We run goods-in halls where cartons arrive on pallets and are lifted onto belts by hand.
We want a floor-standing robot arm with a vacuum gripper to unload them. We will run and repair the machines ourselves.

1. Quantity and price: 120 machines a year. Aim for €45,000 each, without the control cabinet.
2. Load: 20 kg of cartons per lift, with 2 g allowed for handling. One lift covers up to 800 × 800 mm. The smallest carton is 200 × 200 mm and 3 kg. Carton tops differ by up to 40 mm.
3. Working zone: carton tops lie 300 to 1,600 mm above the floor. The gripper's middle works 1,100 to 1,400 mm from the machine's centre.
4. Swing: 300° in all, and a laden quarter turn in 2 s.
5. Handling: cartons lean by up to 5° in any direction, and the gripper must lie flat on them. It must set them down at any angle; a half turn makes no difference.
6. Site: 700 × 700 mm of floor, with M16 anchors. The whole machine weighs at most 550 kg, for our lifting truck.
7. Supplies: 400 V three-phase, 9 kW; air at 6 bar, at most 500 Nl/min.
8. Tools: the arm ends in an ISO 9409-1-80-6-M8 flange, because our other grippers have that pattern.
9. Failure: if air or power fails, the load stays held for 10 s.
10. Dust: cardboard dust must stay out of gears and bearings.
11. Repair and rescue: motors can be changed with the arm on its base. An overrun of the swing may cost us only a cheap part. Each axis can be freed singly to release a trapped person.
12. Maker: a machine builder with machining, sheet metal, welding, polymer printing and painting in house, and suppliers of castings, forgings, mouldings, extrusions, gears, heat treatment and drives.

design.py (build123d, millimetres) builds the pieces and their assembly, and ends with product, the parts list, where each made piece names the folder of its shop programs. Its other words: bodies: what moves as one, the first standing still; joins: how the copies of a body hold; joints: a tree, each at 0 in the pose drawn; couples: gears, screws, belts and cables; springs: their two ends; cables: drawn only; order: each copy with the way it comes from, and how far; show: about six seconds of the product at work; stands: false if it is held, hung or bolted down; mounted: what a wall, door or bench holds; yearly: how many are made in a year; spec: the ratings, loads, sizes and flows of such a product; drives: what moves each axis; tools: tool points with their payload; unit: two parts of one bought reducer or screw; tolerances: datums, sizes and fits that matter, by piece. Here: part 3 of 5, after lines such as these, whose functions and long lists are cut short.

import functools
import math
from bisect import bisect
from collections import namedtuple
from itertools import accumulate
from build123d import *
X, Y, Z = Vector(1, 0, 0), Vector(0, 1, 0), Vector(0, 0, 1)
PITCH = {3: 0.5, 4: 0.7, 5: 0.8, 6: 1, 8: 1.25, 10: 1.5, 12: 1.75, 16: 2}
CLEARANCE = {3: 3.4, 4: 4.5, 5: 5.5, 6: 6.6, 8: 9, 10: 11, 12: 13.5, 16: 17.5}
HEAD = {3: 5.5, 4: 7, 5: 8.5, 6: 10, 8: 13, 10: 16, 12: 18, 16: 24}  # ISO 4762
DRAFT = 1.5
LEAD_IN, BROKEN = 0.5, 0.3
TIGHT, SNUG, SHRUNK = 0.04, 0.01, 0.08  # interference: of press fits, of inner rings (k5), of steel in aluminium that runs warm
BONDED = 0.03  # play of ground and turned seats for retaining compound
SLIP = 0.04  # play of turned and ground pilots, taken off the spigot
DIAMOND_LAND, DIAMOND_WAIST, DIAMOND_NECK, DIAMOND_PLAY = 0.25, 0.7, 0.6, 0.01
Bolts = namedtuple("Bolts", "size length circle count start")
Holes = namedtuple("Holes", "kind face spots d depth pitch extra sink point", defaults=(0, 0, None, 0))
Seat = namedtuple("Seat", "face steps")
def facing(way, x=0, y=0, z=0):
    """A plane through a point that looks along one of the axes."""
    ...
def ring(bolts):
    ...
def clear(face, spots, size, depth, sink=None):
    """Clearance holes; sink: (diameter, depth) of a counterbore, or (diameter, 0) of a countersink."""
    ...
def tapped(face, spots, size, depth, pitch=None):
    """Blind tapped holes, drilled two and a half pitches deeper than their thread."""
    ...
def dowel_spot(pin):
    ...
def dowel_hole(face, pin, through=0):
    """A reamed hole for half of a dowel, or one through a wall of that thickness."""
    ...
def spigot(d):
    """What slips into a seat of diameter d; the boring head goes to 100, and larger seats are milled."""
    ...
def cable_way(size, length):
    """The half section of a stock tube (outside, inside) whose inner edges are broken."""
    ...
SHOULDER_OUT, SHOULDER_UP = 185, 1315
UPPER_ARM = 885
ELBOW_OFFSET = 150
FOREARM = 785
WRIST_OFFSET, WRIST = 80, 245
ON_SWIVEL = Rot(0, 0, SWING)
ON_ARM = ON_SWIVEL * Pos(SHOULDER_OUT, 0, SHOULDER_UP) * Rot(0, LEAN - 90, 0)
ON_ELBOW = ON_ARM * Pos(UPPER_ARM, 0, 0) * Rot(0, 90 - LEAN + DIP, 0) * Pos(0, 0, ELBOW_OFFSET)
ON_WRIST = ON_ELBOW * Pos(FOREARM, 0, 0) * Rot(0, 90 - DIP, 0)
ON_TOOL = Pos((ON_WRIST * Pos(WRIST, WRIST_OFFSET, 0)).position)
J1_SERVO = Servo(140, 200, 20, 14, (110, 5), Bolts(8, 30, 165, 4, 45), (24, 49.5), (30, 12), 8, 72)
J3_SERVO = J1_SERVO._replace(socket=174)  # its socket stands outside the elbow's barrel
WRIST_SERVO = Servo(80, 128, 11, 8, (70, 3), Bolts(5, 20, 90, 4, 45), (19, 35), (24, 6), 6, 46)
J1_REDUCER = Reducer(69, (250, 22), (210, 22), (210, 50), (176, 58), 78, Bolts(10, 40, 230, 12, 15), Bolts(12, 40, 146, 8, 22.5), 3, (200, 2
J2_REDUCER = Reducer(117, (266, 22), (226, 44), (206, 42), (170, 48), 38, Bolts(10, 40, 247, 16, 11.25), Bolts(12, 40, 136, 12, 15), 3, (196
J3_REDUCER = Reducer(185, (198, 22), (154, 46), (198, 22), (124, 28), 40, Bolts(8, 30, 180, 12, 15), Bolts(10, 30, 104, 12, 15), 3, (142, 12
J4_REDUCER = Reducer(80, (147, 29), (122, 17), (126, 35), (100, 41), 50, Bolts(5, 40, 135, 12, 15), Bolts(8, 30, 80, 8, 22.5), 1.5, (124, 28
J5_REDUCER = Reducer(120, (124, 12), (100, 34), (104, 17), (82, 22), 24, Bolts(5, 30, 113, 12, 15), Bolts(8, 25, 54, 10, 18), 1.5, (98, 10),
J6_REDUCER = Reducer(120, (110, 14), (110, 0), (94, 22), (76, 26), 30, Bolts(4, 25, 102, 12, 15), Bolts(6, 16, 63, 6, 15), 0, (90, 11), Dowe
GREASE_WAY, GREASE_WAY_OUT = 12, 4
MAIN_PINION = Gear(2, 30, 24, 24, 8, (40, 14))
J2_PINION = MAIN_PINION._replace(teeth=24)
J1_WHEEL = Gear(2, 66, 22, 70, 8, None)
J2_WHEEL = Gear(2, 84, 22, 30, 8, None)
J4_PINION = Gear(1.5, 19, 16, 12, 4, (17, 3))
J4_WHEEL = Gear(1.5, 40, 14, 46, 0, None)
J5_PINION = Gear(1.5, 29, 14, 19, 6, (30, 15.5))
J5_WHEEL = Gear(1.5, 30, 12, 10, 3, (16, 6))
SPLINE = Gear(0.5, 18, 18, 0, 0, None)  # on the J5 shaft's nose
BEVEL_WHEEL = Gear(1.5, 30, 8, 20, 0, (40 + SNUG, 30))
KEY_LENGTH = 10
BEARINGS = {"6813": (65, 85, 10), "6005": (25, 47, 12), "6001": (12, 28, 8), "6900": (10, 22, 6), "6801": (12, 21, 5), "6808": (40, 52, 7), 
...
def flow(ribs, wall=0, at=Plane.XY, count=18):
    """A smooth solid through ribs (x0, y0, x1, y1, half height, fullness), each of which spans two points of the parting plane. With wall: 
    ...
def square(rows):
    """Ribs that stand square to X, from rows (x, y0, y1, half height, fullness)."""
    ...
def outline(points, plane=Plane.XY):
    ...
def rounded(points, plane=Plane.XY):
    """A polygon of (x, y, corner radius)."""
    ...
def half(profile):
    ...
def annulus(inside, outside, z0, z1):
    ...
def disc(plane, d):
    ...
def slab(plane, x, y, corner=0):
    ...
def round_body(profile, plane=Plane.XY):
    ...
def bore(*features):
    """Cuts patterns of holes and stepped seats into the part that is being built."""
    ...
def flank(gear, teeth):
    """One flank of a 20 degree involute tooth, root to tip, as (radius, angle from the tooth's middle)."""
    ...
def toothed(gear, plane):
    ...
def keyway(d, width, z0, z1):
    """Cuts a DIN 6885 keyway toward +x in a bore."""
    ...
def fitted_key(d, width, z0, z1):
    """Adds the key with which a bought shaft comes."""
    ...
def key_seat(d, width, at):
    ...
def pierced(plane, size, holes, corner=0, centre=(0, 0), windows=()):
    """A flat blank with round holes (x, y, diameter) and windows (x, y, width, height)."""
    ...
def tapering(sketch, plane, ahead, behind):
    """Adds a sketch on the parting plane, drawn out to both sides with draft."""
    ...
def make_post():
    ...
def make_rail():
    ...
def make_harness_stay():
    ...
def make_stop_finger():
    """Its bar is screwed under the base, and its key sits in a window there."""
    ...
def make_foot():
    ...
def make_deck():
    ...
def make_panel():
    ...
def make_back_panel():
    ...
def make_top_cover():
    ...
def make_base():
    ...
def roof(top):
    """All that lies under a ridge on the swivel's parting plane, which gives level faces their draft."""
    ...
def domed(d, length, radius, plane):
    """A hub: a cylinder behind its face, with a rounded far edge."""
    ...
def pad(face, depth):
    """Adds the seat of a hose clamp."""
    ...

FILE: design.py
@functools.cache
def elbow_skin():
    slope, parting = math.tan(math.radians(DRAFT)), facing(Y, 0, 0, -ELBOW_OFFSET)
    with BuildPart() as elbow:
        add(flow(square(ELBOW_ROWS), at=Plane.XZ, count=12))
        add(round_body([(0, J3_SEAT), (BARREL / 2 + slope * J3_SEAT, J3_SEAT), (BARREL / 2, 0), (BARREL / 2 - slope * BARREL_END, BARREL_END, 1), (0, BARREL_END)], parting))
        tapering(outline([(ELBOW_BACK + 8, -40), (-97, -ELBOW_OFFSET + 35), (97, -ELBOW_OFFSET + 30), (125, -40)], Plane.XZ), Plane.XZ, 66, 66)
        tapering(outline([(ELBOW_KEEL[0], -60), (ELBOW_KEEL[0], ELBOW_KEEL[2]), (ELBOW_KEEL[1] - 6, ELBOW_KEEL[2]), (ELBOW_KEEL[1], ELBOW_KEEL[2] + 6), (ELBOW_KEEL[1], -60)], Plane.XZ), Plane.XZ, ELBOW_KEEL[3] / 2, ELBOW_KEEL[3] / 2)
        pad(ELBOW_PAD, 20)
        for face in ELBOW_PLUGS:
            extrude(disc(face, PLUG_BOSS), -15)
    return elbow.part


@functools.cache
def elbow_room(stock=0):
    """The elbow's cores: the room of the wrist drives and, before the bulkhead, that of the J4 gears; the motor's pocket, and the window to it."""
    slope = math.tan(math.radians(DRAFT))
    with BuildPart() as room:
        add(flow(square(ELBOW_ROWS), ELBOW_WALL, Plane.XZ, 12))
        extrude(slab(facing(Z, sum(ELBOW_KEEL[:2]) / 2, 0, ELBOW_KEEL[2] + ELBOW_WALL), ELBOW_KEEL[1] - ELBOW_KEEL[0] - 2 * ELBOW_WALL - 4, ELBOW_KEEL[3] - 2 * ELBOW_WALL, 6), 60)
        extrude(outline([(-70, -40), (-70, -100), (91, -100), (111, -40)], Plane.XZ), 56, both=True)
        extrude(slab(facing(X, J4_SEAT - J4_REDUCER.pilot[1]), 400, 400), 100, mode=Mode.SUBTRACT)
        extrude(slab(facing(-X, ELBOW_BACK + 18), 400, 400), 100, mode=Mode.SUBTRACT)
        extrude(disc(J3_MOTOR_FACE, BARREL - 6), 200, both=True, mode=Mode.SUBTRACT)
        extrude(slab(facing(X, J4_LUG[0], J4_LUG[1] - 50), 100, J4_LUG[2], 15), BULKHEAD_FRONT - J4_LUG[0], mode=Mode.SUBTRACT)
        extrude(slab(GUARD_SEAL_SEAT.face, 400, 400), -BULKHEAD, mode=Mode.SUBTRACT)
        extrude(disc(GUARD_SEAL_SEAT.face, BULKHEAD_HUB[0]), -BULKHEAD_HUB[1], mode=Mode.SUBTRACT)
        extrude(disc(facing(X, J4_WHEEL_AT + 5), J4_REDUCER.pilot[0] - 8), 130)
        extrude(slab(facing(-X, ELBOW_BACK + 25), *ELBOW_MOUTH), 90)
        add(round_body([(0, stock), (BARREL_BORE / 2, stock), (BARREL_BORE / 2 + slope * 190, 190), (0, 190)], J3_MOTOR_FACE))
        extrude(slab(facing(Z, 0, J3_WINDOW_AT, -ELBOW_OFFSET + 70), *J3_WINDOW, 12), 45)
    return room.part


def make_elbow_housing():
    with BuildPart() as elbow:
        add(elbow_skin())
        add(elbow_room(), mode=Mode.SUBTRACT)
        bore(J3_BORES, J4_BORES, J4_BEARING_SEAT, J4_SHAFT_HOLE, GUARD_SEAL_SEAT, *ELBOW_PLUG_HOLES, J3_MOTOR_TAPS, J4_ACCESS, *ELBOW_HOLES, *J4_GREASE_HOLES, J3_OUTLET, *ELBOW_ZEROS, *J3_CLAMP_HOLES)
    return elbow.part


@functools.cache
def forearm_skin():
    return flow(FOREARM_RIBS, count=24)


@functools.cache
def forearm_room():
    """The forearm's core, necked at both mouths for their flanges."""
    with BuildPart() as room:
        add(flow(FOREARM_RIBS, FOREARM_WALL, count=24))
        extrude(slab(FOREARM_SOCKET.face.offset(1 - FOREARM_SOCKET.steps[0][1]), 300, 300), 100, mode=Mode.SUBTRACT)
        extrude(slab(J5_FACE.offset(-24), 200, 200), 100, mode=Mode.SUBTRACT)
        extrude(disc(FOREARM_SOCKET.face.offset(-FOREARM_SOCKET.steps[0][1]), HUB_SPIGOT - 6), 100)
        extrude(disc(J5_FACE.offset(-28), J5_REDUCER.pilot[0] - 6), 90)
    return room.part


def make_forearm():
    with BuildPart() as forearm:
        add([forearm_skin(), round_body(FOREARM_ROOT, facing(X, JOINT_AT))])
        add(forearm_room(), mode=Mode.SUBTRACT)
        bore(FOREARM_SOCKET, J5_BORE, J5_TAPS, *FOREARM_DOWELS, *FOREARM_ZEROS, FOREARM_PORT)
    return forearm.part


@functools.cache
def wrist_skin():
    with BuildPart() as wrist:
        with BuildSketch(Plane.XY) as hub:
            with BuildLine():
                Polyline((WRIST_CROWN / 2, WRIST_TOP), (0, WRIST_TOP), (0, WRIST_SIDE), (WRIST_HUB / 2, WRIST_SIDE), (WRIST_HUB / 2, WRIST_SIDE + 12))
                TangentArc((WRIST_HUB / 2, WRIST_SIDE + 12), (WRIST_CROWN / 2, WRIST_TOP), tangent=(0, 1))
            make_face()
        revolve(hub.sketch, Axis.Y)
        add(flow(square(WRIST_ROWS), count=14))
        add(domed(WRIST_COLLAR[0], WRIST_END - WRIST_COLLAR[1] + 6, 10, WRIST_END_FACE))
    return wrist.part


@functools.cache
def wrist_room(stock=0):
    with BuildPart() as room:
        add(flow(square(WRIST_ROWS[1:6]), WRIST_WALL + 1, count=12))
        extrude(disc(WRIST_FLOOR_FACE.offset(4), WRIST_HUB + 6), -40, mode=Mode.SUBTRACT)
        extrude(disc(facing(Y, 0, WRIST_TOP - 10), WRIST_CROWN + 14), 40, mode=Mode.SUBTRACT)
        extrude(disc(WRIST_FLOOR_FACE.offset(stock), WRIST_WELL - 2 * stock), 80)
        add(round_body([(0, WRIST_ROWS[5][0] - 3), (WRIST_THROAT[0] / 2 - 7, WRIST_ROWS[5][0] - 3), (WRIST_THROAT[0] / 2, WRIST_THROAT[1]), (WRIST_THROAT[0] / 2, WRIST_END + 40), (0, WRIST_END + 40)], facing(X, 0, WRIST_OFFSET)))
    return room.part

def make_wrist_housing():
    with BuildPart() as wrist:
        add(wrist_skin())
        add(wrist_room(), mode=Mode.SUBTRACT)
        extrude(disc(facing(Y, 0, WRIST_TOP), WRIST_CROWN + 2), 20, mode=Mode.SUBTRACT)
        bore(WRIST_PILOT, WRIST_SEAL_SEAT, WRIST_WELL_SEAT, WRIST_SOCKET, *WRIST_HOLES, WRIST_TAPS, WRIST_DOWEL, WRIST_ZERO)
    return wrist.part


@functools.cache
def bridge_skin():
    slope, parting = math.tan(math.radians(DRAFT)), facing(Z, z=-BRIDGE_DECK + 2)
    with BuildPart() as bridge:
        tapering(slab(parting, *BRIDGE, BRIDGE_CORNER), parting, BRIDGE_DECK - 2 - BRIDGE_PAD[1], BRIDGE_HIGH - BRIDGE_DECK + 2)
        fillet(bridge.faces().sort_by(Axis.Z)[-1].edges(), 7)
        for plane, size in zip((Plane.XZ, Plane.YZ), BRIDGE):
            gap = size / 2 - BRIDGE_LEG - 4
            with BuildSketch(plane) as arch:
                with BuildLine():
                    lean = slope * (BRIDGE_HIGH - BRIDGE_SKIRT)
                    Polyline((-gap, -BRIDGE_HIGH), (gap, -BRIDGE_HIGH), (gap - lean, -BRIDGE_SKIRT), (lean - gap, -BRIDGE_SKIRT), close=True)
                make_face()
                fillet(arch.vertices().group_by(Axis.Y)[-1], BRIDGE_ARCH)
            extrude(arch.sketch, BRIDGE[0], both=True, mode=Mode.SUBTRACT)
        for width, length in ((BRIDGE[0] - 2 * BRIDGE_WALL, BRIDGE[1] - 2 * BRIDGE_LEG - 40), (BRIDGE[0] - 2 * BRIDGE_LEG - 40, BRIDGE[1] - 2 * BRIDGE_WALL)):
            with BuildPart(mode=Mode.SUBTRACT) as pocket:
                extrude(slab(facing(Z, z=-BRIDGE_SKIRT - 14), width, length, 12), BRIDGE_SKIRT + 14 - BRIDGE_DECK, taper=DRAFT)
                fillet(pocket.faces().sort_by(Axis.Z)[-1].edges(), 4)
        extrude(disc(facing(Z, z=-BRIDGE_PAD[1]), BRIDGE_PAD[0]), BRIDGE_PAD[1])
    return bridge.part


def make_bridge():
    with BuildPart() as bridge:
        add(bridge_skin())
        bore(BRIDGE_SEAT, *BRIDGE_HOLES, BRIDGE_CLAMP_HOLES)
    return bridge.part


# ---------------------------------------------------------------- gears and turned pieces
def gear_blank(gear):
    """The half section of a gear: its hub from z = 0, then its teeth."""
    hub, neck = (gear.hub or (0, 0))
    tip, top = gear.module * (gear.teeth + 2) / 2, neck + gear.width
    return [(gear.bore / 2, 0, LEAD_IN), *([(hub / 2, 0), (hub / 2, neck)] if hub else []), (tip, neck), (tip, top), (gear.bore / 2, top, LEAD_IN)]


def spur_gear(gear):
    with BuildPart() as wheel:
        extrude(toothed(gear, Plane.XY), (gear.hub or (0, 0))[1] + gear.width)
        revolve(half([(r + 1 if r > gear.module * gear.teeth / 2 else r, *rest) for r, *rest in gear_blank(gear)]), Axis.Z, mode=Mode.INTERSECT)
        if gear.key:
            keyway(gear.bore, gear.key, 0, 100)
    return wheel.part


def make_main_pinion():
    return spur_gear(MAIN_PINION)


def make_j2_pinion():
    return spur_gear(J2_PINION)


def make_j1_wheel():
    return spur_gear(J1_WHEEL)


def make_j2_wheel():
    return spur_gear(J2_WHEEL)


def make_j4_pinion():
    return spur_gear(J4_PINION)


def make_j4_wheel():
    return spur_gear(J4_WHEEL)


def make_j5_pinion():
    return spur_gear(J5_PINION)


def make_j5_wheel():
    return spur_gear(J5_WHEEL)


def turned(profile, *holes, groove=None):
    with BuildPart() as piece:
        revolve(half(profile), Axis.Z)
        if groove:
            revolve(annulus(groove.root, 2 * groove.root, groove.z - groove.width / 2, groove.z + groove.width / 2), Axis.Z, mode=Mode.SUBTRACT)
        bore(*holes)
    return piece.part


def make_cable_tube():
    return turned(J1_TUBE, J1_TUBE_HOLES, groove=CABLE_TUBE_GROOVE)


def make_tube_liner():
    return turned(TUBE_LINER)


def make_j1_stop_pin():
    return turned(STOP_PIN)


def make_j4_shaft():
    with BuildPart() as shaft:
        revolve(half(J4_SHAFT), Axis.Z)
        with BuildSketch(facing(X, WRIST_SERVO.shaft[0] / 2 - 2)) as slot:
            SlotCenterToCenter(2 * J4_SHAFT_SOCKET - 2, WRIST_SERVO.key, rotation=90)
        extrude(slot.sketch, 10, mode=Mode.SUBTRACT)
        key_seat(J4_PINION.bore, J4_PINION.key, J4_KEY_AT)
        bore(J4_SHAFT_TAP, J4_SET_SCREW)
    return shaft.part


def make_j5_shaft():
    with BuildPart() as shaft:
        add(turned(J5_SHAFT, groove=SPLINE_RELIEF))
        with BuildSketch(facing(Z, z=J5_SHAFT_LENGTH)) as gaps:
            Circle(SPLINE_D)
            add(toothed(SPLINE, Plane.XY), mode=Mode.SUBTRACT)
        extrude(gaps.sketch, -SPLINE.width, mode=Mode.SUBTRACT)
        key_seat(J5_WHEEL.bore, J5_WHEEL.key, J5_KEY_AT)
        bore(J5_SHAFT_TAP)
    return shaft.part


def make_forearm_hub():
    return turned(FOREARM_HUB, *HUB_HOLES, *HUB_WAYS)


def make_guard_tube():
    return turned(GUARD_TUBE)


def plain_tube(size, length):
    with BuildPart() as tube:
        revolve(annulus(size[1], size[0], 0, length), Axis.Z)
    return tube.part


def make_shaft_sleeve():
    return turned(cable_way(SLEEVE, SLEEVE_LENGTH))


def make_cable_guide():
    return turned(cable_way(CABLE_GUIDE, CABLE_GUIDE_LENGTH))


def make_wrist_tube():
    return turned(cable_way(WRIST_TUBE, WRIST_TUBE_TOP), WRIST_TUBE_TAP)


def make_cable_spool():
    return turned(CABLE_SPOOL, SPOOL_TAPS)


def make_pinion_cartridge():
    with BuildPart() as cartridge:
        add(turned(PINION_CARTRIDGE, CARTRIDGE_HOLES))
        extrude(slab(Plane.XY, CARTRIDGE_FLANGE[0], CARTRIDGE_FLANGE[0]), CARTRIDGE_END, mode=Mode.INTERSECT)
    return cartridge.part


def make_pinion_nut():
    return turned(PINION_NUT, *NUT_HOLES)


def make_wrist_ring():
    return turned(WRIST_RING, WRIST_RING_HOLES)


def make_wrist_cap():
    return turned(WRIST_CAP, WRIST_CAP_HOLES)


def make_end_shield():
    return turned(END_SHIELD, *SHIELD_HOLES)


def make_wrist_drum():
    return turned(WRIST_DRUM, *DRUM_HOLES, DRUM_ZERO)


def make_j6_shaft():
    with BuildPart() as shaft:
        revolve(half(J6_SHAFT), Axis.Z)
        extrude(slab(facing(Z, J6_FLAT[0] + J6_TAIL / 2), J6_TAIL, J6_TAIL), J6_FLAT[1], mode=Mode.SUBTRACT)
        key_seat(J6_NOSE[0], J6_KEY, J6_KEY_AT)
        bore(J6_SHAFT_TAP)
    return shaft.part


def make_tool_flange():
    return turned(TOOL_FLANGE, *FLANGE_HOLES, FLANGE_ZERO)


def make_centring_ring():
    return turned(CENTRING_RING)


def make_core_plug():
    return turned(CORE_PLUG, groove=PLUG_GROOVE)


def make_oblong_plug():
    with BuildPart() as plug:
        add(turned(OBLONG_PLUG, groove=PLUG_GROOVE))
        extrude(slab(Plane.XY, *OBLONG_HEAD[:3]), PLUG_SHANK[1], both=True, mode=Mode.INTERSECT)
    return plug.part


# ---------------------------------------------------------------- milled and printed pieces
def make_motor_plate():
    with BuildPart() as plate:
        extrude(slab(Plane.XY, *MOTOR_PLATE[:2], MOTOR_PLATE[3]), MOTOR_PLATE[2])
        bore(*PLATE_PILOTS, PLATE_BEARING, *PLATE_HOLES, *PLATE_TAPS, *GEAR_PLUGS)
    return plate.part


def make_gear_case():
    with BuildPart() as case:
        extrude(slab(Plane.XY, *GEAR_CASE[:2], GEAR_CASE[3]), GEAR_CASE[2])
        bore(*GEAR_ROOMS, *GEAR_CASE_HOLES, GEAR_CASE_TAPS, GEAR_CASE_ACCESS)
    return case.part


def make_drive_guard():
    """It has the elbow's coordinates. The J4 tube's nose rests in the bulkhead."""
    sole = facing(X, ELBOW_BACK + GEAR_CASE[2])
    middle, roof_at = facing(X, sole.origin.X, -WRIST_MOTOR_SIDE / 2), sole.origin.X + HOOD[1] - HOOD_WALL
    with BuildPart() as guard:
        with BuildSketch(middle) as hood:
            SlotCenterToCenter(WRIST_MOTOR_SIDE, HOOD[0])
        extrude(hood.sketch, HOOD[1])
        with BuildSketch(middle) as ears:
            SlotCenterToCenter(2 * HOOD_SCREWS[1][1], HOOD_EAR[0], rotation=90)
        extrude(ears.sketch, HOOD_EAR[1])
        with BuildSketch(middle) as room:
            SlotCenterToCenter(WRIST_MOTOR_SIDE, HOOD[0] - 2 * HOOD_WALL)
        extrude(room.sketch, HOOD[1] - HOOD_WALL, mode=Mode.SUBTRACT)
        extrude(slab(facing(X, roof_at, -WRIST_MOTOR_SIDE / 2), WRIST_MOTOR_SIDE, HOOD_WALL), SHROUD_WEB - roof_at)
        for y, (outside, inside, end) in ((-WRIST_MOTOR_SIDE, J4_SHROUD), (0, J5_SHROUD)):
            extrude(disc(facing(X, roof_at, y), outside), end - roof_at)
            bore(Seat(facing(-X, roof_at, y), [(inside, end - roof_at)]))
        outside, inside, length = SHROUD_NOSE
        add(round_body([(J4_SHROUD[1] / 2, -6), (outside / 2, -6), (outside / 2, length, LEAD_IN), (inside / 2, length), (inside / 2, -2)], facing(X, J4_SHROUD[2], -WRIST_MOTOR_SIDE)))
        bore(clear(sole.offset(HOOD_EAR[1]), HOOD_SCREWS, 4, HOOD_EAR[1]))
    return guard.part


def band_notches():
    with BuildSketch(BAND_SEAT) as notches:
        with Locations([((BAND_NOTCH[0] - BAND_NOTCH[1]) / 2, y) for _, y in BAND_SCREWS]):
            SlotOverall(*BAND_NOTCH)
    return notches.sketch


def make_forearm_clamp():
    with BuildPart() as clamp:
        revolve(half(FOREARM_CLAMP), Axis.Z, 180)
        split(bisect_by=facing(Y, y=BAND_GAP / 2))
        extrude(band_notches(), BAND / 2, mode=Mode.SUBTRACT)
        bore(*BAND_HOLES)
    return clamp.part


def make_bevel_case():
    with BuildPart() as case:
        extrude(rounded(CASE_SIDE), CASE_HALF, both=True)
        extrude(rounded(CASE_BELLY, facing(Y, y=J5_BACK)), J5_BACK - CASE_UNDER, dir=-Y, mode=Mode.INTERSECT)
        extrude(rounded(CASE_PLAN, facing(Y, y=J5_BACK)), J5_BACK - CASE_SCREW_SEAT, dir=-Y)
        extrude(disc(facing(Y, y=J5_BACK), spigot(CASE_SPIGOT[0])), CASE_SPIGOT[1])
        bore(WHEEL_SEAT, PINION_SEAT, CARTRIDGE_TAPS, CASE_PLUGS, *CASE_TOP_HOLES, *CASE_UNDER_HOLES)
    return case.part


def make_lead_cup():
    """It stands on two legs over the heads of the wrist's screws. The leads leave it by a gap in its wall."""
    (d, top), under, (start, end) = LEAD_CUP, LEAD_CUP_FLOOR - LEAD_CUP_WALL, LEAD_CUP_GAP
    with BuildPart() as cup:
        revolve(annulus(d - 2 * LEAD_CUP_WALL, d, under, top).rotate(Axis.Z, end), Axis.Z, 360 + start - end)
        revolve(annulus(SPOOL_STEM[0] + 1, d, under, LEAD_CUP_FLOOR), Axis.Z)
        with BuildSketch() as legs:
            with Locations(*LEAD_CUP_SCREWS):
                Circle(LEAD_CUP_LEG / 2)
        extrude(legs.sketch, under)
        wall = Plane(X.rotate(Axis.Z, start - 6) * (d / 2), x_dir=Z, z_dir=X.rotate(Axis.Z, start - 6))
        bore(clear(facing(Z, z=LEAD_CUP_FLOOR), LEAD_CUP_SCREWS, 4, LEAD_CUP_FLOOR, (9, 0)), Holes("drill", wall, [(LEAD_CUP_FLOOR + 2, 0), (top - 3, 0)], 3, 2 * LEAD_CUP_WALL))
    return cup.part


def make_harness_collar():
    """One half, in the swivel's coordinates. Its sole follows the casting, and its bore flares toward the liner."""
    (neck, top), grip, sole = COLLAR_NECK, (TRUNK - HOSE_GRIP) / 2, facing(Z, z=J1_MOTOR_UP)
    with BuildPart() as collar:
        for size in (COLLAR_PLATE, COLLAR_FEET):
            extrude(slab(sole, *size), COLLAR_TOP - J1_MOTOR_UP)
        extrude(disc(sole, neck), top - J1_MOTOR_UP)
        revolve(half([(0, SWIVEL_TOP - 2), (grip + 3, SWIVEL_TOP - 2), (grip, COLLAR_TOP + 2, -12), (grip, top - 1), (grip + 1, top), (0, top)]), Axis.Z, mode=Mode.SUBTRACT)
        extrude(roof(SWIVEL_TOP), TURNTABLE, both=True, mode=Mode.SUBTRACT)
        split(bisect_by=facing(Y, y=COLLAR_GAP / 2))
        bore(clear(facing(Z, z=COLLAR_TOP), ring(COLLAR_BOLTS)[:1], COLLAR_BOLTS.size, COLLAR_TOP - J1_MOTOR_UP))
    return collar.part


def hose_bed(z, ahead):
    """Cuts the bed of the trunk, and on the +x side that of the conduit which goes on."""
    for side, d in ((-1, TRUNK), (1, ahead)):
        extrude(disc(facing(X, z=z), d - HOSE_GRIP), side * SADDLE[0], mode=Mode.SUBTRACT)


def hose_saddle(ahead):
    with BuildPart() as saddle:
        extrude(pierced(Plane.XY, SADDLE[:2], [(x, y, CLAMP_SLEEVE[1] + 0.3) for x, y in SADDLE_SCREWS], 6), SADDLE[2])
        hose_bed(SADDLE[2], ahead)
    return saddle.part


def hose_cap(ahead):
    with BuildPart() as cap:
        extrude(slab(Plane.XY, *SADDLE[:2], 6), SADDLE_CAP)
        fillet(cap.faces().sort_by(Axis.Z)[-1].edges(), 3)
        hose_bed(0, ahead)
        bore(Holes("drill", facing(Z, z=SADDLE_CAP), SADDLE_SCREWS, CLAMP_SLEEVE[1] + 0.3, SADDLE_CAP, sink=(SLEEVE_COLLAR[0] + 0.5, SADDLE_CAP - SADDLE_CAP_SEAT + SLEEVE_COLLAR[1])))
    return cap.part


def make_hose_saddle():
    return hose_saddle(TRUNK)


def make_hose_cap():
    return hose_cap(TRUNK)

def make_branch_saddle():
    with BuildPart() as saddle:
        add(hose_saddle(HOSE))
        with BuildSketch(facing(Z, z=SADDLE_FLOOR)) as slot:
            SlotOverall(SADDLE_SLOT, SADDLE_HOLE + 2)
        extrude(slot.sketch, SADDLE[2], mode=Mode.SUBTRACT)
        extrude(disc(Plane.XY, SPOUT[0] - 0.4), -SPOUT[1])
        bore(Seat(facing(Z, z=SADDLE_FLOOR), [(SADDLE_HOLE, SADDLE_FLOOR + SPOUT[1])]))
    return saddle.part


def make_branch_cap():
    return hose_cap(HOSE)


def lanes():
    """The plenum between the bosses, as (x, y, width, length): lanes both ways, none over 56 wide, which break off at each screw's post."""
    wide, left, first = CUP_PITCH - BOSS, TRAY_SHIFT - PLENUM[0] / 2, CUP_LINES[0] - CUP_PITCH - BOSS / 2

    def runs(start, length, posts):
        ends = [start, *(post + side * BOSS / 2 for post in sorted(posts) for side in (-1, 1)), start + length]
        return [((a + b) / 2, b - a) for a, b in zip(ends[::2], ends[1::2])]

    across = [(x, y, width, length) for x, width in [((left + first) / 2, first - left), *((line - CUP_PITCH / 2, wide) for line in CUP_LINES)]
              for y, length in runs(-PLENUM[1] / 2, PLENUM[1], [v for u, v in POST_SEATS.spots if abs(u - x) < width / 2])]
    along = [(x, y, length, wide) for y in (line - CUP_PITCH / 2 for line in CUP_LINES[1:])
             for x, length in runs(left, PLENUM[0], [u for u, v in POST_SEATS.spots if abs(v - y) < wide / 2])]
    return across + along


def lane(x, y, width, length):
    with BuildPart() as room:
        extrude(slab(facing(Z, x, y), width, length, LANE_CORNER), TRAY_FLOOR - TRAY_THICK)
        fillet(room.edges().group_by(Axis.Z)[0], LANE_ROOT)
    return room.part


def make_suction_tray():
    top = facing(Z, TRAY_SHIFT)
    with BuildPart() as tray:
        extrude(slab(top.offset(-REBATE), *TRAY, TRAY_CORNER), REBATE - TRAY_THICK)
        extrude(slab(top, *LID, TRAY_CORNER), -REBATE)
        with BuildSketch(top) as groove:
            RectangleRounded(CORD_PATH[0] + CORD_GROOVE[0], CORD_PATH[1] + CORD_GROOVE[0], CORD_PATH[2] + CORD_GROOVE[0] / 2)
            RectangleRounded(CORD_PATH[0] - CORD_GROOVE[0], CORD_PATH[1] - CORD_GROOVE[0], CORD_PATH[2] - CORD_GROOVE[0] / 2, mode=Mode.SUBTRACT)
        extrude(groove.sketch, -CORD_GROOVE[1], mode=Mode.SUBTRACT)
        add([lane(*size) for size in lanes()], mode=Mode.SUBTRACT)
        bore(POST_SEATS, *TRAY_HOLES)
    return tray.part


def make_lid():
    with BuildPart() as lid:
        extrude(pierced(Plane.XY, LID, [*LID_HOLES, *((x, y, LID_GUIDE_HOLE) for x, y in CUP_SPOTS)], TRAY_CORNER, (TRAY_SHIFT, 0)), LID_THICK)
        bore(LID_TAPS)
    return lid.part


def block_outline():
    return [(x, z, BLOCK_FILLET if k in (2, 5) else 3 * (z > 0)) for k, (x, z) in enumerate(BLOCK)]


def make_ejector_block():
    (angle, length), r = RING_LEAD_IN, BLOCK_VACUUM[1] / 2
    with BuildPart() as block:
        extrude(rounded(block_outline(), Plane.XZ), BLOCK_THICK / 2, both=True)
        bore(BLOCK_SEAT, *BLOCK_HOLES, PRESSURE_PORT)
        add(round_body([(0, 0), (r + length * math.tan(math.radians(angle)), 0), (r, -length), (0, -length)], BLOCK_MOUTH), mode=Mode.SUBTRACT)
    return block.part


def make_release_bar():
    with BuildPart() as bar:
        extrude(slab(Plane.XY, *BAR[:2]), BAR[2])
        for y, length in BAR_POCKETS:
            extrude(slab(facing(Z, 0, y), BAR_POCKET[0], length, 8), BAR_POCKET[1], mode=Mode.SUBTRACT)
        bore(BAR_SEATS, *BAR_HOLES)
    return bar.part


# ---------------------------------------------------------------- bought pieces
def hexagon(plane, across):
    with BuildSketch(plane) as sketch:
        RegularPolygon(across / 2, 6, major_radius=False)
    return sketch.sketch


@functools.cache
def screw(size, length, head="cap"):
    """ISO 4762 cap, ISO 7380 button, ISO 10642 countersunk or ISO 4026 set screw."""
    r, button = size / 2, {3: 5.7, 4: 7.6, 6: 10.5}.get(size, 0) / 2
    heads = {"cap": [(r, 0), (HEAD[size] / 2, 0), (HEAD[size] / 2, size, size / 10), (0, size)], "button": [(r, 0), (button, 0), (0.9 * button, 0.22 * size), (0.4 * button, 0.55 * size), (0, 0.55 * size)],
             "sunk": [(r, -0.62 * size), (1.12 * size, 0), (0, 0)], "set": [(r, 0), (0, 0)]}
    with BuildPart() as piece:
        revolve(half([(0, -length), (r, -length, min(0.6, 0.12 * size)), *heads[head]]), Axis.Z)
        extrude(hexagon(facing(Z, z=heads[head][-1][1]), size * (0.8 if head == "cap" else 0.55)), -size * (0.55 if head == "cap" else 0.33), mode=Mode.SUBTRACT)
    return piece.part


@functools.cache
def washer(inside, outside, thick):
    return plain_tube((outside, inside), thick)


@functools.cache
def dowel(d, length):
    return turned([(0, 0), (d / 2, 0, d / 10), (d / 2, length, d / 10), (0, length)])


def diamond_pin(d, length):
    """A round shank for retaining compound and, over a neck, a head that is relieved to two lands: it locates along y, and gives along x."""
    r, waist, land, middle = (d - DIAMOND_PLAY) / 2, DIAMOND_WAIST * d / 2, DIAMOND_LAND * d / 2, length / 2
    shank, crest, head = (d - BONDED) / 2, math.sqrt(r ** 2 - land ** 2), middle + DIAMOND_NECK / 2
    with BuildPart() as pin:
        revolve(half([(0, 0), (shank, 0, d / 10), (shank, head - DIAMOND_NECK), (r - 0.2, head - DIAMOND_NECK), (r - 0.2, head), (r, head), (r, length, d / 10), (0, length)]), Axis.Z)
        with BuildSketch(Plane.XY.offset(head - DIAMOND_NECK)):
            add(outline([(land, -d), (d, -d), (d, d), (land, d), (land, crest), (waist, 0), (land, -crest)]))
            mirror(about=Plane.YZ)
        extrude(amount=length, mode=Mode.SUBTRACT)
    return pin.part


@functools.cache
def o_ring(inside, cord):
    with BuildPart() as seal:
        Torus((inside + cord) / 2, cord / 2)
    return seal.part


def inner_ring(name):
    inside, outside, width = BEARINGS[name]
    return plain_tube((inside + 0.32 * (outside - inside), inside), width)


def outer_ring(name):
    inside, outside, width = BEARINGS[name]
    return plain_tube((outside, inside + 0.32 * (outside - inside) + 0.4), width)


def key(width):
    with BuildPart() as piece:
        with BuildSketch(facing(X)) as sole:
            SlotOverall(KEY_LENGTH, width, rotation=90)
        extrude(sole.sketch, width)
    return piece.part


def servo_inside(servo):
    """The bore of a servo, and where its stator, brake and encoder lie behind the flange."""
    return 0.84 * servo.side, (-servo.flange, -0.66 * servo.length), (-0.68 * servo.length, -0.82 * servo.length), (-0.83 * servo.length, -servo.length + 8)


def servo_case(servo):
    side, cut, bore_d = servo.side / 2, servo.corner, servo_inside(servo)[0]
    with BuildPart() as case:
        with BuildSketch() as flange:
            Rectangle(servo.side, servo.side)
            Circle(servo.bolts.circle / 2 + servo.bolts.size, mode=Mode.INTERSECT)
        extrude(flange.sketch, -servo.flange)
        with BuildSketch(facing(Z, z=-servo.flange)) as body:
            Rectangle(servo.side, servo.side)
            chamfer(body.vertices(), cut)
            with Locations(*ring(servo.bolts)):
                Circle(HEAD[servo.bolts.size] / 2 + 2, mode=Mode.SUBTRACT)
        extrude(body.sketch, servo.flange + 5 - servo.length)
        extrude(slab(facing(Z, z=5 - servo.length), servo.side - 1.6 * cut, servo.side - 1.6 * cut, cut), -5)
        extrude(disc(Plane.XY, spigot(servo.pilot[0])), servo.pilot[1])
        extrude(slab(facing(X, side, 0, -servo.socket), side / 2, side / 2, 3), side / 5)  # power, brake and encoder socket
        revolve(half([(0, servo.pilot[1]), (servo.collar[0] / 2 + 0.1, servo.pilot[1]), (servo.collar[0] / 2 + 0.1, -servo.flange), (bore_d / 2, -servo.flange), (bore_d / 2, 8 - servo.length), (0, 8 - servo.length)]), Axis.Z, mode=Mode.SUBTRACT)
        if servo.pilot[1] > 4:
            revolve(annulus(servo.pilot[0] - 3.1, servo.pilot[0], 0.8, 3.6), Axis.Z, mode=Mode.SUBTRACT)
        bore(clear(Plane.XY, ring(servo.bolts), servo.bolts.size, servo.flange))
    return case.part


def servo_stator(servo):
    bore_d, stator, *_ = servo_inside(servo)
    return turned([(0.3 * bore_d + 0.5, stator[1]), (bore_d / 2, stator[1], 4), (bore_d / 2, stator[0], 4), (0.3 * bore_d + 0.5, stator[0])])


def servo_brake(servo):
    bore_d, _, brake, _ = servo_inside(servo)
    return turned([(servo.collar[0] / 2 + 0.1, brake[1]), (bore_d / 2, brake[1]), (bore_d / 2, brake[0]), (servo.collar[0] / 2 + 0.1, brake[0])])


def servo_encoder(servo):
    encoder = servo_inside(servo)[3]
    return turned([(0, encoder[1]), (24, encoder[1]), (24, encoder[0]), (4.1, encoder[0]), (4.1, encoder[1] + 3), (0, encoder[1] + 3)])


def servo_rotor(servo):
    bore_d, stator, brake, encoder = servo_inside(servo)
    (shaft, length), (collar, neck) = servo.shaft, servo.collar
    with BuildPart() as rotor:
        revolve(half([(0, encoder[1] + 4), (4, encoder[1] + 4), (4, brake[1]), (collar / 2, brake[1]), (collar / 2, stator[1] + 10), (0.3 * bore_d, stator[1] + 10), (0.3 * bore_d, stator[0] - 10),
                      (collar / 2, stator[0] - 10), (collar / 2, neck), (shaft / 2, neck), (shaft / 2, length, LEAD_IN), (0, length)]), Axis.Z)
        fitted_key(shaft, servo.key, neck + 4, length - 2)
        bore(servo_end_tap(servo))
    return rotor.part


def servo_end_tap(servo):
    return tapped(facing(Z, z=servo.shaft[1]), [(0, 0)], servo.bolts.size, 2.5 * servo.bolts.size)


def race(reducer):
    """The bore in which a reducer's lip seal sits, where its bearings lie, and the case's back wall. The large ones have a pair of bearings, the others crossed rollers in their flange."""
    (outside, width), wall = reducer.race, max(2, reducer.pilot[1] // 3.3) - reducer.pilot[1]
    if reducer.cord > 2:
        return outside, [reducer.nose[1] - 4 - width, wall + 1], wall
    return reducer.output[0] + 10, [reducer.flange[1] - width], wall


def reducer_case(reducer, *taps, neck=None):
    (flange, thick), (pilot, behind), (nose, ahead) = reducer.flange, reducer.pilot, reducer.nose
    seat, bearings, wall = race(reducer)
    throat = neck or reducer.core + (GREASE_WAY + 2 * GREASE_WAY_OUT) * (reducer.cord > 2)
    with BuildPart() as case:
        revolve(annulus(throat + 1, spigot(flange), 0, thick), Axis.Z)
        if behind:
            revolve(half([(throat / 2 + 0.5, 0), (throat / 2 + 0.5, -behind), (spigot(pilot) / 2, -behind, 1), (spigot(pilot) / 2, 0)]), Axis.Z)
            revolve(annulus(pilot - 1.56 * reducer.cord, pilot, -12 - 0.7 * reducer.cord, -12 + 0.7 * reducer.cord), Axis.Z, mode=Mode.SUBTRACT)
        if ahead > thick:
            revolve(annulus(seat, nose, thick, ahead), Axis.Z)
        revolve(annulus(0, seat, wall, ahead), Axis.Z, mode=Mode.SUBTRACT)
        revolve(annulus(0, reducer.race[0], bearings[0], bearings[0] + reducer.race[1]), Axis.Z, mode=Mode.SUBTRACT)
        bore(clear(facing(Z, z=thick), ring(reducer.case_bolts), reducer.case_bolts.size, thick, (14, thick - under_head(reducer)) if ahead == thick else None), *taps)
    return case.part


def under_head(reducer):
    """How far from its seat the heads of a reducer's screws lie: on the flange, or sunk in it where there is no nose."""
    return reducer.flange[1] - (reducer.case_bolts.size + 0.5) * (reducer.nose == reducer.flange)


def reducer_bearing(reducer):
    return plain_tube((reducer.race[0], reducer.output[0]), reducer.race[1])


def lip_seal(shaft, seat, width):
    """A plain ring, larger than its seat and smaller than its shaft."""
    return plain_tube((seat + 0.4, shaft - 0.11 * (seat - shaft)), width)


def reducer_seal(reducer):
    return lip_seal(reducer.output[0], race(reducer)[0], 4)


def output_taps(reducer):
    return tapped(facing(Z, z=reducer.output[1]), ring(reducer.output_bolts), reducer.output_bolts.size, 2.2 * reducer.output_bolts.size)


def reducer_output(reducer, through=0, outlet=None):
    (d, face), wall = reducer.output, race(reducer)[2] + 1
    with BuildPart() as output:
        revolve(half([(through / 2, face), (through / 2, face - 5), (reducer.core / 2 + 0.1, face - 5), (reducer.core / 2 + 0.1, wall), ((d - SLIP) / 2, wall),
                      ((d - SLIP) / 2, reducer.nose[1]), (spigot(d) / 2, reducer.nose[1]), (spigot(d) / 2, face, LEAD_IN)]), Axis.Z)
        bore(output_taps(reducer), dowel_hole(facing(Z, z=face), reducer.dowel))
        if reducer.cord > 2:
            bore(Holes("drill", facing(-Z, z=wall), ring(Bolts(0, 0, reducer.core + 2 * GREASE_WAY_OUT, 4, 0)), GREASE_WAY, face - 5 - wall))
        if outlet:
            bore(Holes("drill", facing(Z, z=face), [outlet], 8, 5))
    return output.part


def reducer_input(reducer, inside, steps, keyed=None, end_play=1):
    """The input shaft, from its end in the reducer back through steps of (diameter, end)."""
    front = reducer.output[1] - 5 - end_play
    profile = [(inside / 2, front)]
    for d, end in steps:
        profile += [(d / 2, profile[-1][1]), (d / 2, end)]
    with BuildPart() as shaft:
        revolve(half([*profile, (inside / 2, profile[-1][1])]), Axis.Z)
        if keyed:
            fitted_key(keyed.bore, keyed.key, steps[1][1] + 2, steps[0][1] - 2)
    return shaft.part


def j1_input():
    bearing = J1_SEAT - J1_BEARING_UP
    return reducer_input(J1_REDUCER, CABLE_TUBE[0] + 3, [(J1_REDUCER.core, J1_SEAT - J1_WHEEL_UP), (J1_WHEEL.bore + TIGHT, bearing), (BEARINGS["6813"][0] + SNUG, bearing - BEARINGS["6813"][2])], J1_WHEEL)


def j2_input():
    bearing = J2_SEAT - J2_BEARING_SIDE
    return reducer_input(J2_REDUCER, 0, [(J2_REDUCER.core, J2_SEAT - J2_WHEEL_SIDE), (J2_WHEEL.bore + TIGHT, bearing), (BEARINGS["6005"][0] + SNUG, bearing - BEARINGS["6005"][2])], J2_WHEEL)


def j3_input():
    back, shaft_end = J3_SEAT - J3_MOTOR_SIDE + J3_SERVO.collar[1] + 1, J3_SEAT - J3_MOTOR_SIDE + J3_SERVO.shaft[1]
    with BuildPart() as sleeve:
        add(reducer_input(J3_REDUCER, 0, [(J3_REDUCER.core, back)]))
        revolve(annulus(0, J3_SERVO.shaft[0], back, shaft_end), Axis.Z, mode=Mode.SUBTRACT)
        keyway(J3_SERVO.shaft[0], J3_SERVO.key, back, shaft_end)
        bore(clear(facing(Z, z=50), [(0, 0)], J3_SHAFT_SCREW[0], 50 - shaft_end, (J3_SHAFT_WAY, 50 - shaft_end - J3_SHAFT_WEB)))
    return sleeve.part


def j4_input():
    return reducer_input(J4_REDUCER, GUARD[0] + 2, [(J4_REDUCER.core, J4_WHEEL_AT + J4_WHEEL.width - J4_SEAT), (J4_WHEEL.bore + TIGHT, J4_WHEEL_AT - J4_SEAT)])


def j5_input():
    return reducer_input(J5_REDUCER, J5_INPUT_BORE, [(J5_REDUCER.core, BEVEL_WHEEL.hub[1] + WHEEL_SHIM[2] - J5_SEAT), (BEVEL_WHEEL.bore + TIGHT, J5_INPUT_END - J5_SEAT)])


def j6_input():
    with BuildPart() as hub:
        add(reducer_input(J6_REDUCER, J6_NOSE[0], [(J6_REDUCER.core, J6_INPUT_NECK[1]), (J6_INPUT_NECK[0], 0)], end_play=0.2))
        keyway(J6_NOSE[0], J6_KEY, 0, J6_REDUCER.output[1])
    return hub.part


J5_REAR = facing(-Z, z=-J5_REDUCER.pilot[1])
J5_REAR_HOLES = [Holes("tap", J5_REAR, CASE_SCREWS, 4, 9, PITCH[4]), Holes("ream", J5_REAR, [(0, 0)], CASE_SPIGOT[0], CASE_SPIGOT[1] + 0.5, sink=(CASE_SPIGOT[0] + 1, 0)), dowel_hole(J5_REAR, CASE_DOWEL)]


def bevel_gear(gear, mate):
    """A straight bevel gear with its apex at the origin and its back toward -z. The pinion has a blind splined bore behind a funnel."""
    cone = math.atan2(gear.teeth, mate.teeth)
    reach, virtual = gear.module * math.hypot(gear.teeth, mate.teeth) / 2, gear.teeth / math.cos(cone)
    on_cone = lambda rise, share=1.0: ((reach * math.sin(cone) + rise * math.cos(cone)) * share, (rise * math.sin(cone) - reach * math.cos(cone)) * share)
    toe, tip, root = 1 - gear.width / reach, gear.module, -1.6 * gear.module
    hub, end, back = gear.hub[0] / 2, -gear.hub[1], -WHEEL_SHOULDER if gear.bore else -PINION_SHOULDER
    shoulder = [(on_cone(root)[0], back)] if gear.bore else [(hub + 1.5, back), (hub + 1.5, on_cone(root)[1])]
    side = [(r, math.pi / virtual - a) for r, a in flank(gear, virtual)]
    side.append((side[-1][0] + 0.5, side[-1][1] * 1.15))
    heel = [(on_cone(r * math.cos(a) - gear.module * virtual / 2), r * math.sin(a)) for r, a in [*((r, -a) for r, a in reversed(side)), *side]]
    gap = Solid.make_loft([Wire.make_polygon([Vector(x, y, z) * share for (x, z), y in heel]) for share in (toe - 0.05, 1.05)], ruled=True)
    with BuildPart() as wheel:
        revolve(half([(gear.bore / 2, end), (hub, end, LEAD_IN), (hub, back), *shoulder, on_cone(root), on_cone(tip), on_cone(tip, toe), on_cone(root, toe), (gear.bore / 2, on_cone(root, toe)[1])]), Axis.Z)
        add([gap.rotate(Axis.Z, (k + 0.5) * 360 / gear.teeth) for k in range(gear.teeth)], mode=Mode.SUBTRACT)
        if not gear.bore:
            extrude(toothed(SPLINE, facing(Z, z=end)), J5_SHAFT_TO + 1 - FOREARM - end, mode=Mode.SUBTRACT)
            bore(Holes("drill", facing(-Z, z=end), [(0, 0)], SPLINE_D + 1, 8, sink=(gear.hub[0] - 3, 0)))
    return wheel.part


def ear_clip():
    (width, thick), d = COLLAR_CLIP, COLLAR_NECK[0]
    with BuildPart() as clip:
        extrude(disc(Plane.XY, d + 2 * thick), width)
        extrude(slab(facing(Z, 0, d / 2 + 1.5), 8, 4, 1), width)
        extrude(disc(Plane.XY, d), width, mode=Mode.SUBTRACT)
    return clip.part


def j6_stator():
    return plain_tube((J6_STATOR[0] + SHRUNK, J6_STATOR[1]), J6_STATOR[2])


def j6_magnets():
    return plain_tube((J6_ROTOR[0], J6_ROTOR[1] - TIGHT), J6_ROTOR[2])


def j6_housed(size, *rim):
    """The standing part of the brake or encoder on the J6 shaft; rim: the outside of its half section."""
    hole = J6_TAIL / 2 + 0.5
    return turned([(hole, 0), *rim, (hole, size[1]), (hole, size[1] - 1), (13, size[1] - 1), (13, 1.5), (hole, 1.5)], clear(facing(Z, z=size[1]), ring(J6_BRAKE_BOLTS), 3, size[1]))


def j6_brake():
    r, length = (J6_BRAKE[0] - SNUG) / 2, J6_BRAKE[1]
    return j6_housed(J6_BRAKE, (r - 1.5, 0, BROKEN), (r - 1.5, J6_PILOT), (r, J6_PILOT), (r, length, BROKEN))


def j6_encoder():
    r, length = J6_ENCODER[0] / 2, J6_ENCODER[1]
    return j6_housed(J6_ENCODER, (r, 0), (r, length + J6_PILOT - 0.2), (r - 1.5, length + J6_PILOT - 0.2), (r - 1.5, length))


def j6_brake_disc():
    """It floats on the shaft's flat."""
    with BuildPart() as wheel:
        with BuildSketch() as blank:
            Circle(12.5)
            Circle((J6_TAIL + SLIP) / 2, mode=Mode.SUBTRACT)
            with Locations((J6_FLAT[0] + SLIP + 1, 0)):
                Rectangle(2, J6_TAIL)
        extrude(blank.sketch, J6_BRAKE[1] - 3)
    return wheel.part


def connector():
    with BuildPart() as housing:
        extrude(pierced(Plane.XY, CONNECTOR[:2], [(x - CONNECTOR_AT[0], y - CONNECTOR_AT[1], CLEARANCE[4]) for x, y in CONNECTOR_SCREWS], 3), -4)
        extrude(slab(Plane.XY, CONNECTOR[0] - 24, CONNECTOR[1], 4), -CONNECTOR[2])
        extrude(slab(facing(Z, z=-CONNECTOR[2]), *CONNECTOR_WINDOW, 3), 14, mode=Mode.SUBTRACT)
        extrude(slab(Plane.XY, CONNECTOR_WINDOW[0] - 2, CONNECTOR_WINDOW[1] - 2, 3), CONNECTOR_INSERT)
        extrude(disc(Plane.XY, CONNECTOR_GLAND[0]), CONNECTOR_GLAND[1])
    return housing.part


def fitting(thread, length, across, high, inside, nose=None):
    """A screw-in fitting: its thread under z = 0, a hexagon, and a round nose (diameter, top)."""
    with BuildPart() as piece:
        extrude(disc(Plane.XY, thread), -length)
        extrude(hexagon(Plane.XY, across), high)
        if nose:
            extrude(disc(Plane.XY, nose[0]), nose[1])
        if inside:
            extrude(disc(Plane.XY, inside), 200, both=True, mode=Mode.SUBTRACT)
    return piece.part


def bulkhead_nut(thread, across):
    with BuildPart() as nut:
        extrude(hexagon(Plane.XY, across), 6)
        extrude(disc(Plane.XY, thread), 6, mode=Mode.SUBTRACT)
    return nut.part


def button_boot():
    """It seals a hole of the service plate, and its stud presses the button behind."""
    r = BUTTON_HOLE / 2
    return turned([(0, -3), (r, -3), (r + 2, -1.5), (r + 2, 0), (r + 0.45, 0), (r + 0.45, SERVICE_THICK, 0.8), (r - 1.5, SERVICE_THICK), (r - 1.5, -2), (2, -2), (2, 2.5), (0, 2.5)])


def port_plug():
    with BuildPart() as plug:
        extrude(disc(Plane.XY, FOREARM_PORT.d), -7)
        extrude(hexagon(Plane.XY, 8), -4, mode=Mode.SUBTRACT)
    return plug.part


def plunger_guide():
    return fitting(PLUNGER_THREAD[0], LID_THICK + TRAY_THICK, 14, 5, PLUNGER_ROD[0] + 0.1, (12, PLUNGER_HIGH))


def plunger_rod():
    """From the lid's top face: the cup's barb and nipple, the rod, its stop collar, and the loop's barb."""
    r, inside, low, collar = PLUNGER_ROD[0] / 2, PLUNGER_ROD[1] / 2, CUP_TOP - 10, NIPPLE[0] / 2
    return turned([(inside, low - 3), (r - 0.5, low - 3), (r + 0.8, low - 0.6), (r, low), (r, CUP_TOP), (collar, CUP_TOP), (collar, SPRING_ENDS[0]), (r + 0.3, SPRING_ENDS[0]),
                   (r + 0.3, SPRING_ENDS[1] - PLUNGER_STROKE), (r, SPRING_ENDS[1] - PLUNGER_STROKE), (r, PLUNGER_HIGH), (collar, PLUNGER_HIGH), (collar, PLUNGER_HIGH + 5),
                   (LOOP / 2, PLUNGER_HIGH + 5), (LOOP / 2, PLUNGER_HIGH + 12), (inside, PLUNGER_HIGH + 12)])


def plunger_spring():
    wire, d = SPRING
    return turned([(r, z) for r, ends in (((d - wire) / 2, SPRING_ENDS), ((d + wire) / 2, SPRING_ENDS[::-1])) for z in ends])


def cup():
    r, neck = CUP[0] / 2, PLUNGER_ROD[0] / 2 - 0.2
    return turned([(r - 1, 0), (r, 0), (r - 2, 5), (r, 10), (r, 17), (neck + 3, CUP[1] - 3), (neck + 3, CUP[1]), (neck, CUP[1]), (neck, CUP[1] - 10), (r - 2, 14), (r - 4, 5)])


def check_valve():
    outside, inside, length = CHECK_VALVE
    return turned([(inside / 2, 0), (CHECK_COLLAR / 2, 0), (CHECK_COLLAR / 2, BLOCK_SEAT.depth), (outside / 2, BLOCK_SEAT.depth), (outside / 2, length, 1), (inside / 2, length)], groove=CHECK_GROOVE)


def ejector(size, face):
    """A cartridge, waisted where it sucks, with its silencer."""
    r, waist = size[0] / 2 - 0.05, BLOCK_VACUUM[0] - face.origin.X
    return turned([(2, 14 - size[1]), (r, 14 - size[1]), (r, waist - 14), (r - 3, waist - 12), (r - 3, waist + 12), (r, waist + 14), (r, -10), (AIR_THREAD / 2, -10), (AIR_THREAD / 2, 0), (12, 0), (12, 6), (6, 6), (2, waist)])


def release_valve():
    with BuildPart() as valve:
        extrude(slab(Plane.XY, *RELEASE[:2], 5), RELEASE[2])
        extrude(disc(Plane.XY, 16), -8)
        extrude(disc(facing(Z, z=-8), 11), 30, mode=Mode.SUBTRACT)
        extrude(disc(facing(-Y, 0, -RELEASE[1] / 2, RELEASE[2] / 2), 20), -15, mode=Mode.SUBTRACT)
    return valve.part


def block(size, corner):
    with BuildPart() as piece:
        extrude(slab(Plane.XY, *size[:2], corner), size[2])
    return piece.part


def clamp_sleeve():
    (inside, outside, length), (collar, thick) = CLAMP_SLEEVE, SLEEVE_COLLAR
    return turned([(inside / 2, 0), (outside / 2, 0), (outside / 2, length - thick), (collar / 2, length - thick), (collar / 2, length), (inside / 2, length)])


def grommet():
    d, inside, length = GROMMET
    return turned([(inside / 2, 2), (inside / 2, -length), (d / 2 + 0.2, -length, 1), (d / 2 + 0.2, 0), (d / 2 + 2, 0), (d / 2 + 2, 2, 1)])


def screwed_block(size, spots, thread=4):
    """A bought unit in a plain case, with sunk holes for two screws."""
    with BuildPart() as case:
        extrude(slab(Plane.XY, *size[:2], 5), size[2])
        bore(clear(facing(Z, z=size[2]), spots, thread, size[2], (2 * thread, size[2] - 8)))
    return case.part


def earth_lug():
    with BuildPart() as lug:
        with BuildSketch() as blank:
            Circle(LUG[0] / 2)
            Rectangle(5, LUG[1], align=(Align.CENTER, Align.MAX))
            Circle(2.15, mode=Mode.SUBTRACT)
        extrude(blank.sketch, LUG[2])
    return lug.part


def clinch_nut():
    shank, deep, body, high = CLINCH_NUT
    return turned([(2, -deep), (shank / 2, -deep), (shank / 2, 0), (body / 2, 0), (body / 2, high), (2, high)])


def lid_cord():
    with BuildPart() as cord:
        sweep(disc(facing(X, 0, CORD_PATH[1] / 2), CORD), slab(Plane.XY, *CORD_PATH).wire())
    return cord.part


# ---------------------------------------------------------------- where the drives lie
def spun(frame, face, toward, gear=None):
    """The place of a shaft: a tooth points toward its mate, or, with gear given, a gap."""
    return frame * Plane(face.origin, x_dir=toward, z_dir=face.z_dir).location * Rot(0, 0, 180 / gear.teeth if gear else 0)


def at(frame, face, spots, rise=0):
    return [frame * face.location * Pos(x, y, rise) for x, y in spots]


def up(z):
    return Pos(0, 0, z)


def case_screws(place, reducer):
    return [where * screw(*reducer.case_bolts[:2]) for where in at(place, Plane.XY, ring(reducer.case_bolts), under_head(reducer))]


def motor_screws(place, servo):
    return [where * screw(*servo.bolts[:2]) for where in at(place, facing(-Z), ring(servo.bolts), servo.flange)]


def main_bearings(place, reducer):
    shape = reducer_bearing(reducer)
    return [place * up(z) * shape for z in race(reducer)[1]]


def dowelled(place, pin, kind=dowel):
    """A dowel that stands half on either side of a joint's face."""
    return place * Pos(*dowel_spot(pin)[0], -pin.length / 2) * kind(pin.d, pin.length)


def output_dowel(place, reducer):
    """A diamond pin with its shank in the link, and its head in the reducer's output, where it gives toward the axis."""
    pin = reducer.dowel
    return place * Pos(*dowel_spot(pin)[0], reducer.output[1] + pin.length / 2) * Rot(0, 0, pin.angle) * Rot(180, 0, 0) * diamond_pin(pin.d, pin.length)


def under_posts(size, rise=0):
    return [ON_TRAY * facing(-Z, x, y, -TRAY_THICK - rise).location for x, y in POSTS[size]]


def sealed(place, reducer):
    return place * up(reducer.nose[1] - 4) * reducer_seal(reducer)


def seated_rings(frame, seat, size):
    return [where * o_ring(*size) for where in at(frame, seat.face, seat.spots, -seat.depth / 2)]


def pilot_ring(place, d, cord, z):
    return place * up(z) * o_ring(d - 1.78 * cord, cord)


QUARTERS = [Rot(0, 0, 90 * k) for k in range(4)]
TO_J2 = Vector(SHOULDER_OUT, J2_MOTOR_SIDE, SHOULDER_UP) - J2_MOTOR_AT
J1_MOTOR_SEAT, J2_MOTOR_SEAT, J3_MOTOR_SEAT = facing(-Z, *J1_MOTOR_FACE.origin), facing(-Y, *J2_MOTOR_AT), facing(-Y, *J3_MOTOR_FACE.origin)
J4_MOTOR_SEAT, J5_MOTOR_SEAT = (facing(X, WRIST_MOTOR_BACK, side * WRIST_MOTOR_SIDE) for side in (-1, 1))
J1_MOTOR, J1_ROTOR, J1_CASE, J1_INPUT = spun(ON_SWIVEL, J1_MOTOR_SEAT, -Y), spun(ON_SWIVEL, J1_MOTOR_SEAT, X), ON_SWIVEL * J1_FACE.location, spun(ON_SWIVEL, J1_FACE, -X, J1_WHEEL)
J2_MOTOR, J2_ROTOR, J2_CASE, J2_INPUT = spun(ON_SWIVEL, J2_MOTOR_SEAT, -X), spun(ON_SWIVEL, J2_MOTOR_SEAT, TO_J2), ON_SWIVEL * J2_FACE.location, spun(ON_SWIVEL, J2_FACE, -TO_J2, J2_WHEEL)
J3_MOTOR, J3_CASE, J3_INPUT = spun(ON_ELBOW, J3_MOTOR_SEAT, Z), ON_ELBOW * J3_FACE.location, spun(ON_ELBOW, J3_FACE, Z)
J4_MOTOR, J4_ROTOR, J4_CASE, J4_INPUT = spun(ON_ELBOW, J4_MOTOR_SEAT, -Z), spun(ON_ELBOW, J4_MOTOR_SEAT, Y), ON_ELBOW * J4_FACE.location, spun(ON_ELBOW, J4_FACE, -Y, J4_WHEEL)

J5_MOTOR, J5_ROTOR, J5_LINE = spun(ON_ELBOW, J5_MOTOR_SEAT, -Z), spun(ON_ELBOW, J5_MOTOR_SEAT, -Y, J5_PINION), spun(ON_ELBOW, facing(X), Y)
J5_CASE, J5_INPUT = ON_ELBOW * J5_FACE.offset(J5_SHIM).location, spun(ON_ELBOW, facing(-Y, FOREARM), -X, BEVEL_WHEEL)
J6_CASE = ON_J6 * up(J6_SEAT)
ON_OUTPUTS = [J1_FACE.location, ON_ARM * facing(-Y, 0, J2_SEAT).location, ON_ARM * facing(-Y, UPPER_ARM, J3_SEAT).location, J4_CASE,
              ON_WRIST * facing(Y, 0, J5_SEAT).location, ON_TOOL * facing(-Z, z=WRIST - J6_SEAT).location]
ON_PLATE, ON_HUB, ON_BEVEL = ON_ELBOW * ELBOW_BACK_FACE.location, ON_ELBOW * facing(X, BAND_FROM).location, ON_ELBOW * Pos(FOREARM, 0)
ON_BAND, ON_WELL = [ON_HUB * turn for turn in QUARTERS[::2]], ON_WRIST * WRIST_FLOOR_FACE.location
ON_TRAY, ON_NODE = ON_TOOL * up(LID_UNDER), ON_TOOL * facing(-Z, *NODE_AT, -BRIDGE_DECK).location
ON_PANELS = [turn * facing(-Y, 0, -FRAME / 2, SKIRT).location for turn in QUARTERS]
ON_CLAMPS = [ON_ARM * ARM_PAD.location, ON_ELBOW * ELBOW_PAD.location, ON_SWIVEL * FOOT_PAD.location, ON_STAY * Plane((0, STAY_CLAMP_UP), x_dir=Y, z_dir=-Z).location]
ON_COLLARS, ON_FINGER = [ON_SWIVEL * turn for turn in QUARTERS[::2]], facing(-Y, 0, J1_STOP_OUT + FINGER_THICK / 2, BASE_BOTTOM).location
ON_GEAR_CASE, ON_CARTRIDGE, ON_SPOOL = ON_ELBOW * facing(X, ELBOW_BACK).location, ON_BEVEL * facing(-X).location, ON_WRIST * facing(Y, 0, WRIST_TUBE_TOP).location
ON_PLUGS = [*(ON_ARM * face.location for face in ARM_PLUGS), *(ON_ELBOW * face.location for face in ELBOW_PLUGS)]
ON_MAIN_PINIONS = [place * up(J1_SERVO.collar[1]) for place in (J1_ROTOR, J2_ROTOR)]
PINION_END, END_WASHER, SMALL_WASHER, WRIST_WASHER = MAIN_PINION.hub[1] + MAIN_PINION.width, (9, 32, 3), (4.3, 12, 1), (5.5, 25, 2)
J4_PINION_AT = J4_BEARING_AT + BEARINGS["6001"][2] - WRIST_MOTOR_BACK
J4_PINION_END, J5_PINION_END = J4_PINION_AT + J4_PINION.hub[1] + J4_PINION.width, WRIST_SERVO.collar[1] + J5_PINION.hub[1] + J5_PINION.width
ON_J4_SHAFT, J5_TAIL = J4_ROTOR * up(J4_SHAFT_FROM - WRIST_MOTOR_BACK), ON_PLATE * up(BEARINGS["6900"][2])
ON_INSIDE, ON_CABLE_TUBE = ON_SERVICE * SERVICE_INSIDE.location, up(BASE_BOTTOM - CABLE_TUBE_FLANGE[1])
ON_EARTHS = [ON_INSIDE * Pos(*EARTH_AT), up(DECK_TOP) * BASE_UNDER.location * Pos(*BASE_EARTH_AT), ON_GEAR_CASE * GEAR_CASE_FRONT.location * Pos(*ELBOW_EARTH_AT) * QUARTERS[1],
             ON_HUB * HUB_FRONT.location * Pos(*HUB_EARTH_AT) * QUARTERS[1], ON_WELL * Pos(*WRIST_EARTH_AT) * QUARTERS[2]]
ON_GREASE_PLUGS = [*at(ON_SWIVEL, GREASE_HOLES.face, GREASE_HOLES.spots), ON_SWIVEL * J1_FILLER.face.offset(-0.5).location, *at(up(DECK_TOP), J1_OUTLET.face, J1_OUTLET.spots),
                   *(ON_ARM * port.face.location for port in ARM_PORTS), *(ON_ELBOW * hole.face.offset(-1).location for hole in (*J4_GREASE_HOLES, J3_OUTLET))]

if __name__ == "__main__":
    post, rail, foot, panel, plug, oblong, band = make_post(), make_rail(), make_foot(), make_panel(), make_core_plug(), make_oblong_plug(), make_forearm_clamp()
    cartridge, short_cartridge, cell, boot = ejector(EJECTOR, BLOCK_NOSE), ejector(SHORT_EJECTOR, BLOCK_CHEST), dowel(*CELL), button_boot()
    guide, rod, coil, bellows, valve = plunger_guide(), plunger_rod(), plunger_spring(), cup(), fitting(5, LID_THICK, 10, 8, 2.5, (9, VALVE_HIGH))
    wrist_case, wrist_stator, wrist_brake, wrist_encoder, wrist_rotor = (part(WRIST_SERVO) for part in (servo_case, servo_stator, servo_brake, servo_encoder, servo_rotor))
    small_key, limiter, saddle, cap, collar, switch = key(J5_WHEEL.key), clamp_sleeve(), make_hose_saddle(), make_hose_cap(), make_harness_collar(), fitting(10, 8, 22, 8, 0, (22, 45))
    thin_inner, thin_outer = inner_ring("71804"), outer_ring("71804")
    assembly = Compound(children=[
        *[turn * Pos(POST_AT + FOOT_OUT, POST_AT + FOOT_OUT) * foot for turn in QUARTERS],  # Foot
        *[turn * Pos(POST_AT, POST_AT, FOOT_THICK) * post for turn in QUARTERS],  # Post
        *[turn * facing(X, 0, POST_AT + 8, SKIRT + RAIL[1] / 2).location * rail for turn in QUARTERS],  # Rail
        ON_STAY * make_harness_stay(),  # Harness stay-1
        up(DECK_TOP - DECK_THICK) * make_deck(),  # Deck-1
        *[ON_PANELS[k] * panel for k in (0, 1, 3)],  # Panel
        ON_PANELS[2] * make_back_panel(),  # Back panel-1
        *[where * clinch_nut() for where in at(ON_INSIDE, Plane.XY, SERVICE_SCREWS, SHEET)],  # Clinch nut
        *[where * screw(6, 8, "button") for place in ON_PANELS for where in at(place, Plane.XY, PANEL_HOLES, SHEET)],  # Panel screw
        up(DECK_TOP) * make_base(),  # Base-1
        ON_FINGER * make_stop_finger(),  # Stop finger-1
        *[where * screw(*FINGER_BOLTS[:2]) for where in at(ON_FINGER, FINGER_HOLES.face, FINGER_HOLES.spots)],  # Finger screw
        *seated_rings(up(DECK_TOP), J1_OUTLET_SEAT, OUTLET_RING),  # J1 outlet ring
        *[Pos(x, y, DECK_TOP - BASE_DOWEL[1] / 2) * dowel(*BASE_DOWEL) for x, y in BASE_DOWELS],  # Base dowel
        up(BASE_TOP) * make_top_cover(),  # Top cover-1
        *[Pos(x, y, PEDESTAL_TOP) * washer(17, 30, 3) for x, y in BASE_BOLTS],  # Base washer
        *[Pos(x, y, PEDESTAL_TOP + 3) * screw(16, 50) for x, y in BASE_BOLTS],  # Base bolt
        ON_CABLE_TUBE * make_cable_tube(),  # Cable tube-1
        ON_CABLE_TUBE * up(-LINER_FLANGE[1]) * make_tube_liner(),  # Tube liner-1
